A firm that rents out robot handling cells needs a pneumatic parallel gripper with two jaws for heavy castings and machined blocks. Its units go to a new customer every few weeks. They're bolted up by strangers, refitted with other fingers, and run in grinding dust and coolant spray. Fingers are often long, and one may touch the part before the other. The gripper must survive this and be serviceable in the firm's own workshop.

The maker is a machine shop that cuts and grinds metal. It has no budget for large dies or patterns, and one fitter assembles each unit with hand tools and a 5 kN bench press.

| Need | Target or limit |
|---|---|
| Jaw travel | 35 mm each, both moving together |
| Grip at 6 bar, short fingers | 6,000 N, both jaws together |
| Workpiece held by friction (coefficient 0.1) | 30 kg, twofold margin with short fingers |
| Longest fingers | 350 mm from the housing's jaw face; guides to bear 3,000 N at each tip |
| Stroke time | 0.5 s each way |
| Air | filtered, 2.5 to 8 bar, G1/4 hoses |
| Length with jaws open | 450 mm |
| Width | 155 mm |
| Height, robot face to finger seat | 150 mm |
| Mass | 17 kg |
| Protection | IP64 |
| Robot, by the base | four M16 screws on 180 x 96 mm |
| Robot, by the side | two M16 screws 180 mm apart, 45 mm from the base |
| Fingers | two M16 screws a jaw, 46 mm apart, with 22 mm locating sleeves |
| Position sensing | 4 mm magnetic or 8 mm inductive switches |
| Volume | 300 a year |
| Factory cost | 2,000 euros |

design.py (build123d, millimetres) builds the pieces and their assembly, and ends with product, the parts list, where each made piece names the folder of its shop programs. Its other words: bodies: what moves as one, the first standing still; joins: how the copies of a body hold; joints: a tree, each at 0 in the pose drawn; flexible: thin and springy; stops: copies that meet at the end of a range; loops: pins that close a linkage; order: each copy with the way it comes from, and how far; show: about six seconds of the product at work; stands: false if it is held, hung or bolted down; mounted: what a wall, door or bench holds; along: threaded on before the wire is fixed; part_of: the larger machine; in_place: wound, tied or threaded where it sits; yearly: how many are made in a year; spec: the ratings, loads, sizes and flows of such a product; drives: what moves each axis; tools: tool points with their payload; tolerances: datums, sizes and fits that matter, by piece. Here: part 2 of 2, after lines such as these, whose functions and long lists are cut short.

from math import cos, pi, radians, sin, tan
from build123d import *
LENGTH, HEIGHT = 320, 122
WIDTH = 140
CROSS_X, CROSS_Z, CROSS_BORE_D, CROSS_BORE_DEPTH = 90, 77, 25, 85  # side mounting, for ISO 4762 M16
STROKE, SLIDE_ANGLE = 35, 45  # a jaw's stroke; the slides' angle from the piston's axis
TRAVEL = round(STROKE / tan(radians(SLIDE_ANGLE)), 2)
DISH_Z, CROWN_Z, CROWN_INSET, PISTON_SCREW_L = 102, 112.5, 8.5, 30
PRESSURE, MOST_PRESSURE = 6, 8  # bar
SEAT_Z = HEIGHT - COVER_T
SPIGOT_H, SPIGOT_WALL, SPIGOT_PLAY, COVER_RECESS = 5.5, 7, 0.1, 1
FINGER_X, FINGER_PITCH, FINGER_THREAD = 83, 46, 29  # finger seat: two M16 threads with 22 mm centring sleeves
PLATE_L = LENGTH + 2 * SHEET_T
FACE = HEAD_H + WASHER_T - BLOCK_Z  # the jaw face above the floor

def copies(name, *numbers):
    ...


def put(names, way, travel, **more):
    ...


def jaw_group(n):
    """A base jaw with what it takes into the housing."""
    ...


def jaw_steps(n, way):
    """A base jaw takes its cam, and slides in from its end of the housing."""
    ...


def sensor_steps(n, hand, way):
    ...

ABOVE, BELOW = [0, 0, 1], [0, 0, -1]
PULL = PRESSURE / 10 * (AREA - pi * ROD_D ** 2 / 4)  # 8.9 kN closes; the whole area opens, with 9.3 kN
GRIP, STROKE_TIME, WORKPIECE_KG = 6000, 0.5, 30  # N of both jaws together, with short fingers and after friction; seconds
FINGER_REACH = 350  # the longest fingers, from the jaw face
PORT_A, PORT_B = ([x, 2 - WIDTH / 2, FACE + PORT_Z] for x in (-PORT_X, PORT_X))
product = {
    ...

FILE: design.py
    # Guides, wedge, bush and the sheets' tracks take a slideway grease; the bore, the seals and the guide band a pneumatic grease
    "order": [
        {"put": ["Housing-1"]},
        {"group": "bush", "steps": [{"put": ["Rod bush-1"]}, put("Rod seal-1", ABOVE, 10)]},
        put("@bush", ABOVE, 80),
        *jaw_steps(1, 1),
        *jaw_steps(2, -1),
        # The jaws are parked 42 to 45 mm out. One straight push then pilots the rod in its bush, and the slides catch both hooks
        put("Wedge hook-1", BELOW, 115, aside={c: [way * 2 * STROKE, 0, 0] for n, way in ((1, 1), (2, -1)) for c in jaw_group(n)}),
        # Both magnets go in with the north pole outward, so that their fields add at the sensor slots
        {"group": "piston", "steps": [{"put": ["Piston-1"]}, put(copies("Magnet", 1, 2), BELOW, 10), put("Rod end seal-1", BELOW, 20),
                                      put("Piston seal-1", ABOVE, 15), {"put": ["Guide band-1"], "in_place": "wound"}]},
        put("@piston", ABOVE, 40),
        put("Piston screw-1", ABOVE, 45),
        {"group": "cover", "steps": [{"put": ["Cylinder cover-1"]}, put("Cover seal-1", BELOW, 10), put(copies("Passage seal", 1, 2), BELOW, 10)]},
        put("@cover", ABOVE, 25),
        put(copies("Cover screw", *range(1, 7)), ABOVE, 30),
        put(copies("Direct port plug", 1, 2), ABOVE, 10),
        put("Purge plug-1", [0, -1, 0], 10),
        put("Purge plug-2", [0, 1, 0], 10),
        put("Dust plate-1", BELOW, 20),
        put(copies("Dust plate screw", *range(1, 13)), BELOW, 20),
        # Each end cover is pushed against the dust plate before its screws are tightened
        put("End cover-1", [1, 0, 0], 20),
        put(copies("End cover screw", 1, 2, 3, 4), [1, 0, 0], 20),
        put("End cover-2", [-1, 0, 0], 20),
        put(copies("End cover screw", 5, 6, 7, 8), [-1, 0, 0], 20),
        put(copies("Centring sleeve", 1, 2, 3, 4), BELOW, 20),
        put(copies("Intermediate sheet", 1, 2), BELOW, 20),
        put(copies("Jaw seal", 1, 2), BELOW, 20),
        put(copies("Intermediate jaw", 1, 2), BELOW, 20),
        put(copies("Washer", 1, 2, 3, 4), BELOW, 20),
        put(copies("Shipping screw", 1, 2, 3, 4), BELOW, 50),
        *sensor_steps(1, "Right", 1),
        *sensor_steps(2, "Left", -1),
        put("Name plate-1", [0, -1, 0], 10),
    ],
    "show": [
        {"move": {"piston": TRAVEL}, "seconds": 1.2},
        {"move": {"piston": TRAVEL / 3}, "seconds": 1},
        {"move": {"piston": TRAVEL / 3}, "seconds": 0.8},
        {"move": {"piston": TRAVEL}, "seconds": 1},
        {"move": {"piston": 0}, "seconds": 1},
        {"move": {"piston": TRAVEL}, "seconds": STROKE_TIME},
        {"move": {"piston": 0}, "seconds": STROKE_TIME},
    ],
    "stands": False,
    "mounted": ["Housing-1"],
    "part_of": "handling robot",
    "spec": {
        "size": [PLATE_L, WIDTH, FACE + HEIGHT],  # closed; with the jaws open the intermediate sheets need a length of 394
        "grams": 15000,
        "ip": 64,
        "mates": [["Housing-1", "G1/4"], ["Housing-1", "M16"], ["Base jaw-1", "M16"], ["Base jaw-2", "M16"]],
        # One piston drives both jaws at once, so each is listed with half of its force
        "work": [{"drive": "piston", "by": "fluid", "out": jaw, "travel": STROKE, "newtons": GRIP / 2, "rated": round(PULL / 2)} for jaw in ("right jaw", "left jaw")],
        # The full grip is listed at the longest fingers' tips, where the guide's friction leaves only two thirds of it
        "loads": [{"in": "Housing-1", "bar": MOST_PRESSURE}, {"in": "Cylinder cover-1", "bar": MOST_PRESSURE},
                  *[{"on": f"Intermediate jaw-{n}", "newtons": GRIP / 2, "way": [way, 0, 0], "at": [way * FINGER_X, 0, FACE - FINGER_REACH]} for n, way in ((1, 1), (2, -1))]],
        "flows": [{"of": "air", "bar": PRESSURE, "in": PORT_A, "out": [0, 30, FACE + (CROWN_Z + SEAT_Z + COVER_RECESS) / 2], "bore": 4},
                  {"of": "air", "bar": PRESSURE, "in": PORT_B, "out": [0, 40, FACE + CROSS_Z], "bore": 4}],
    },
}
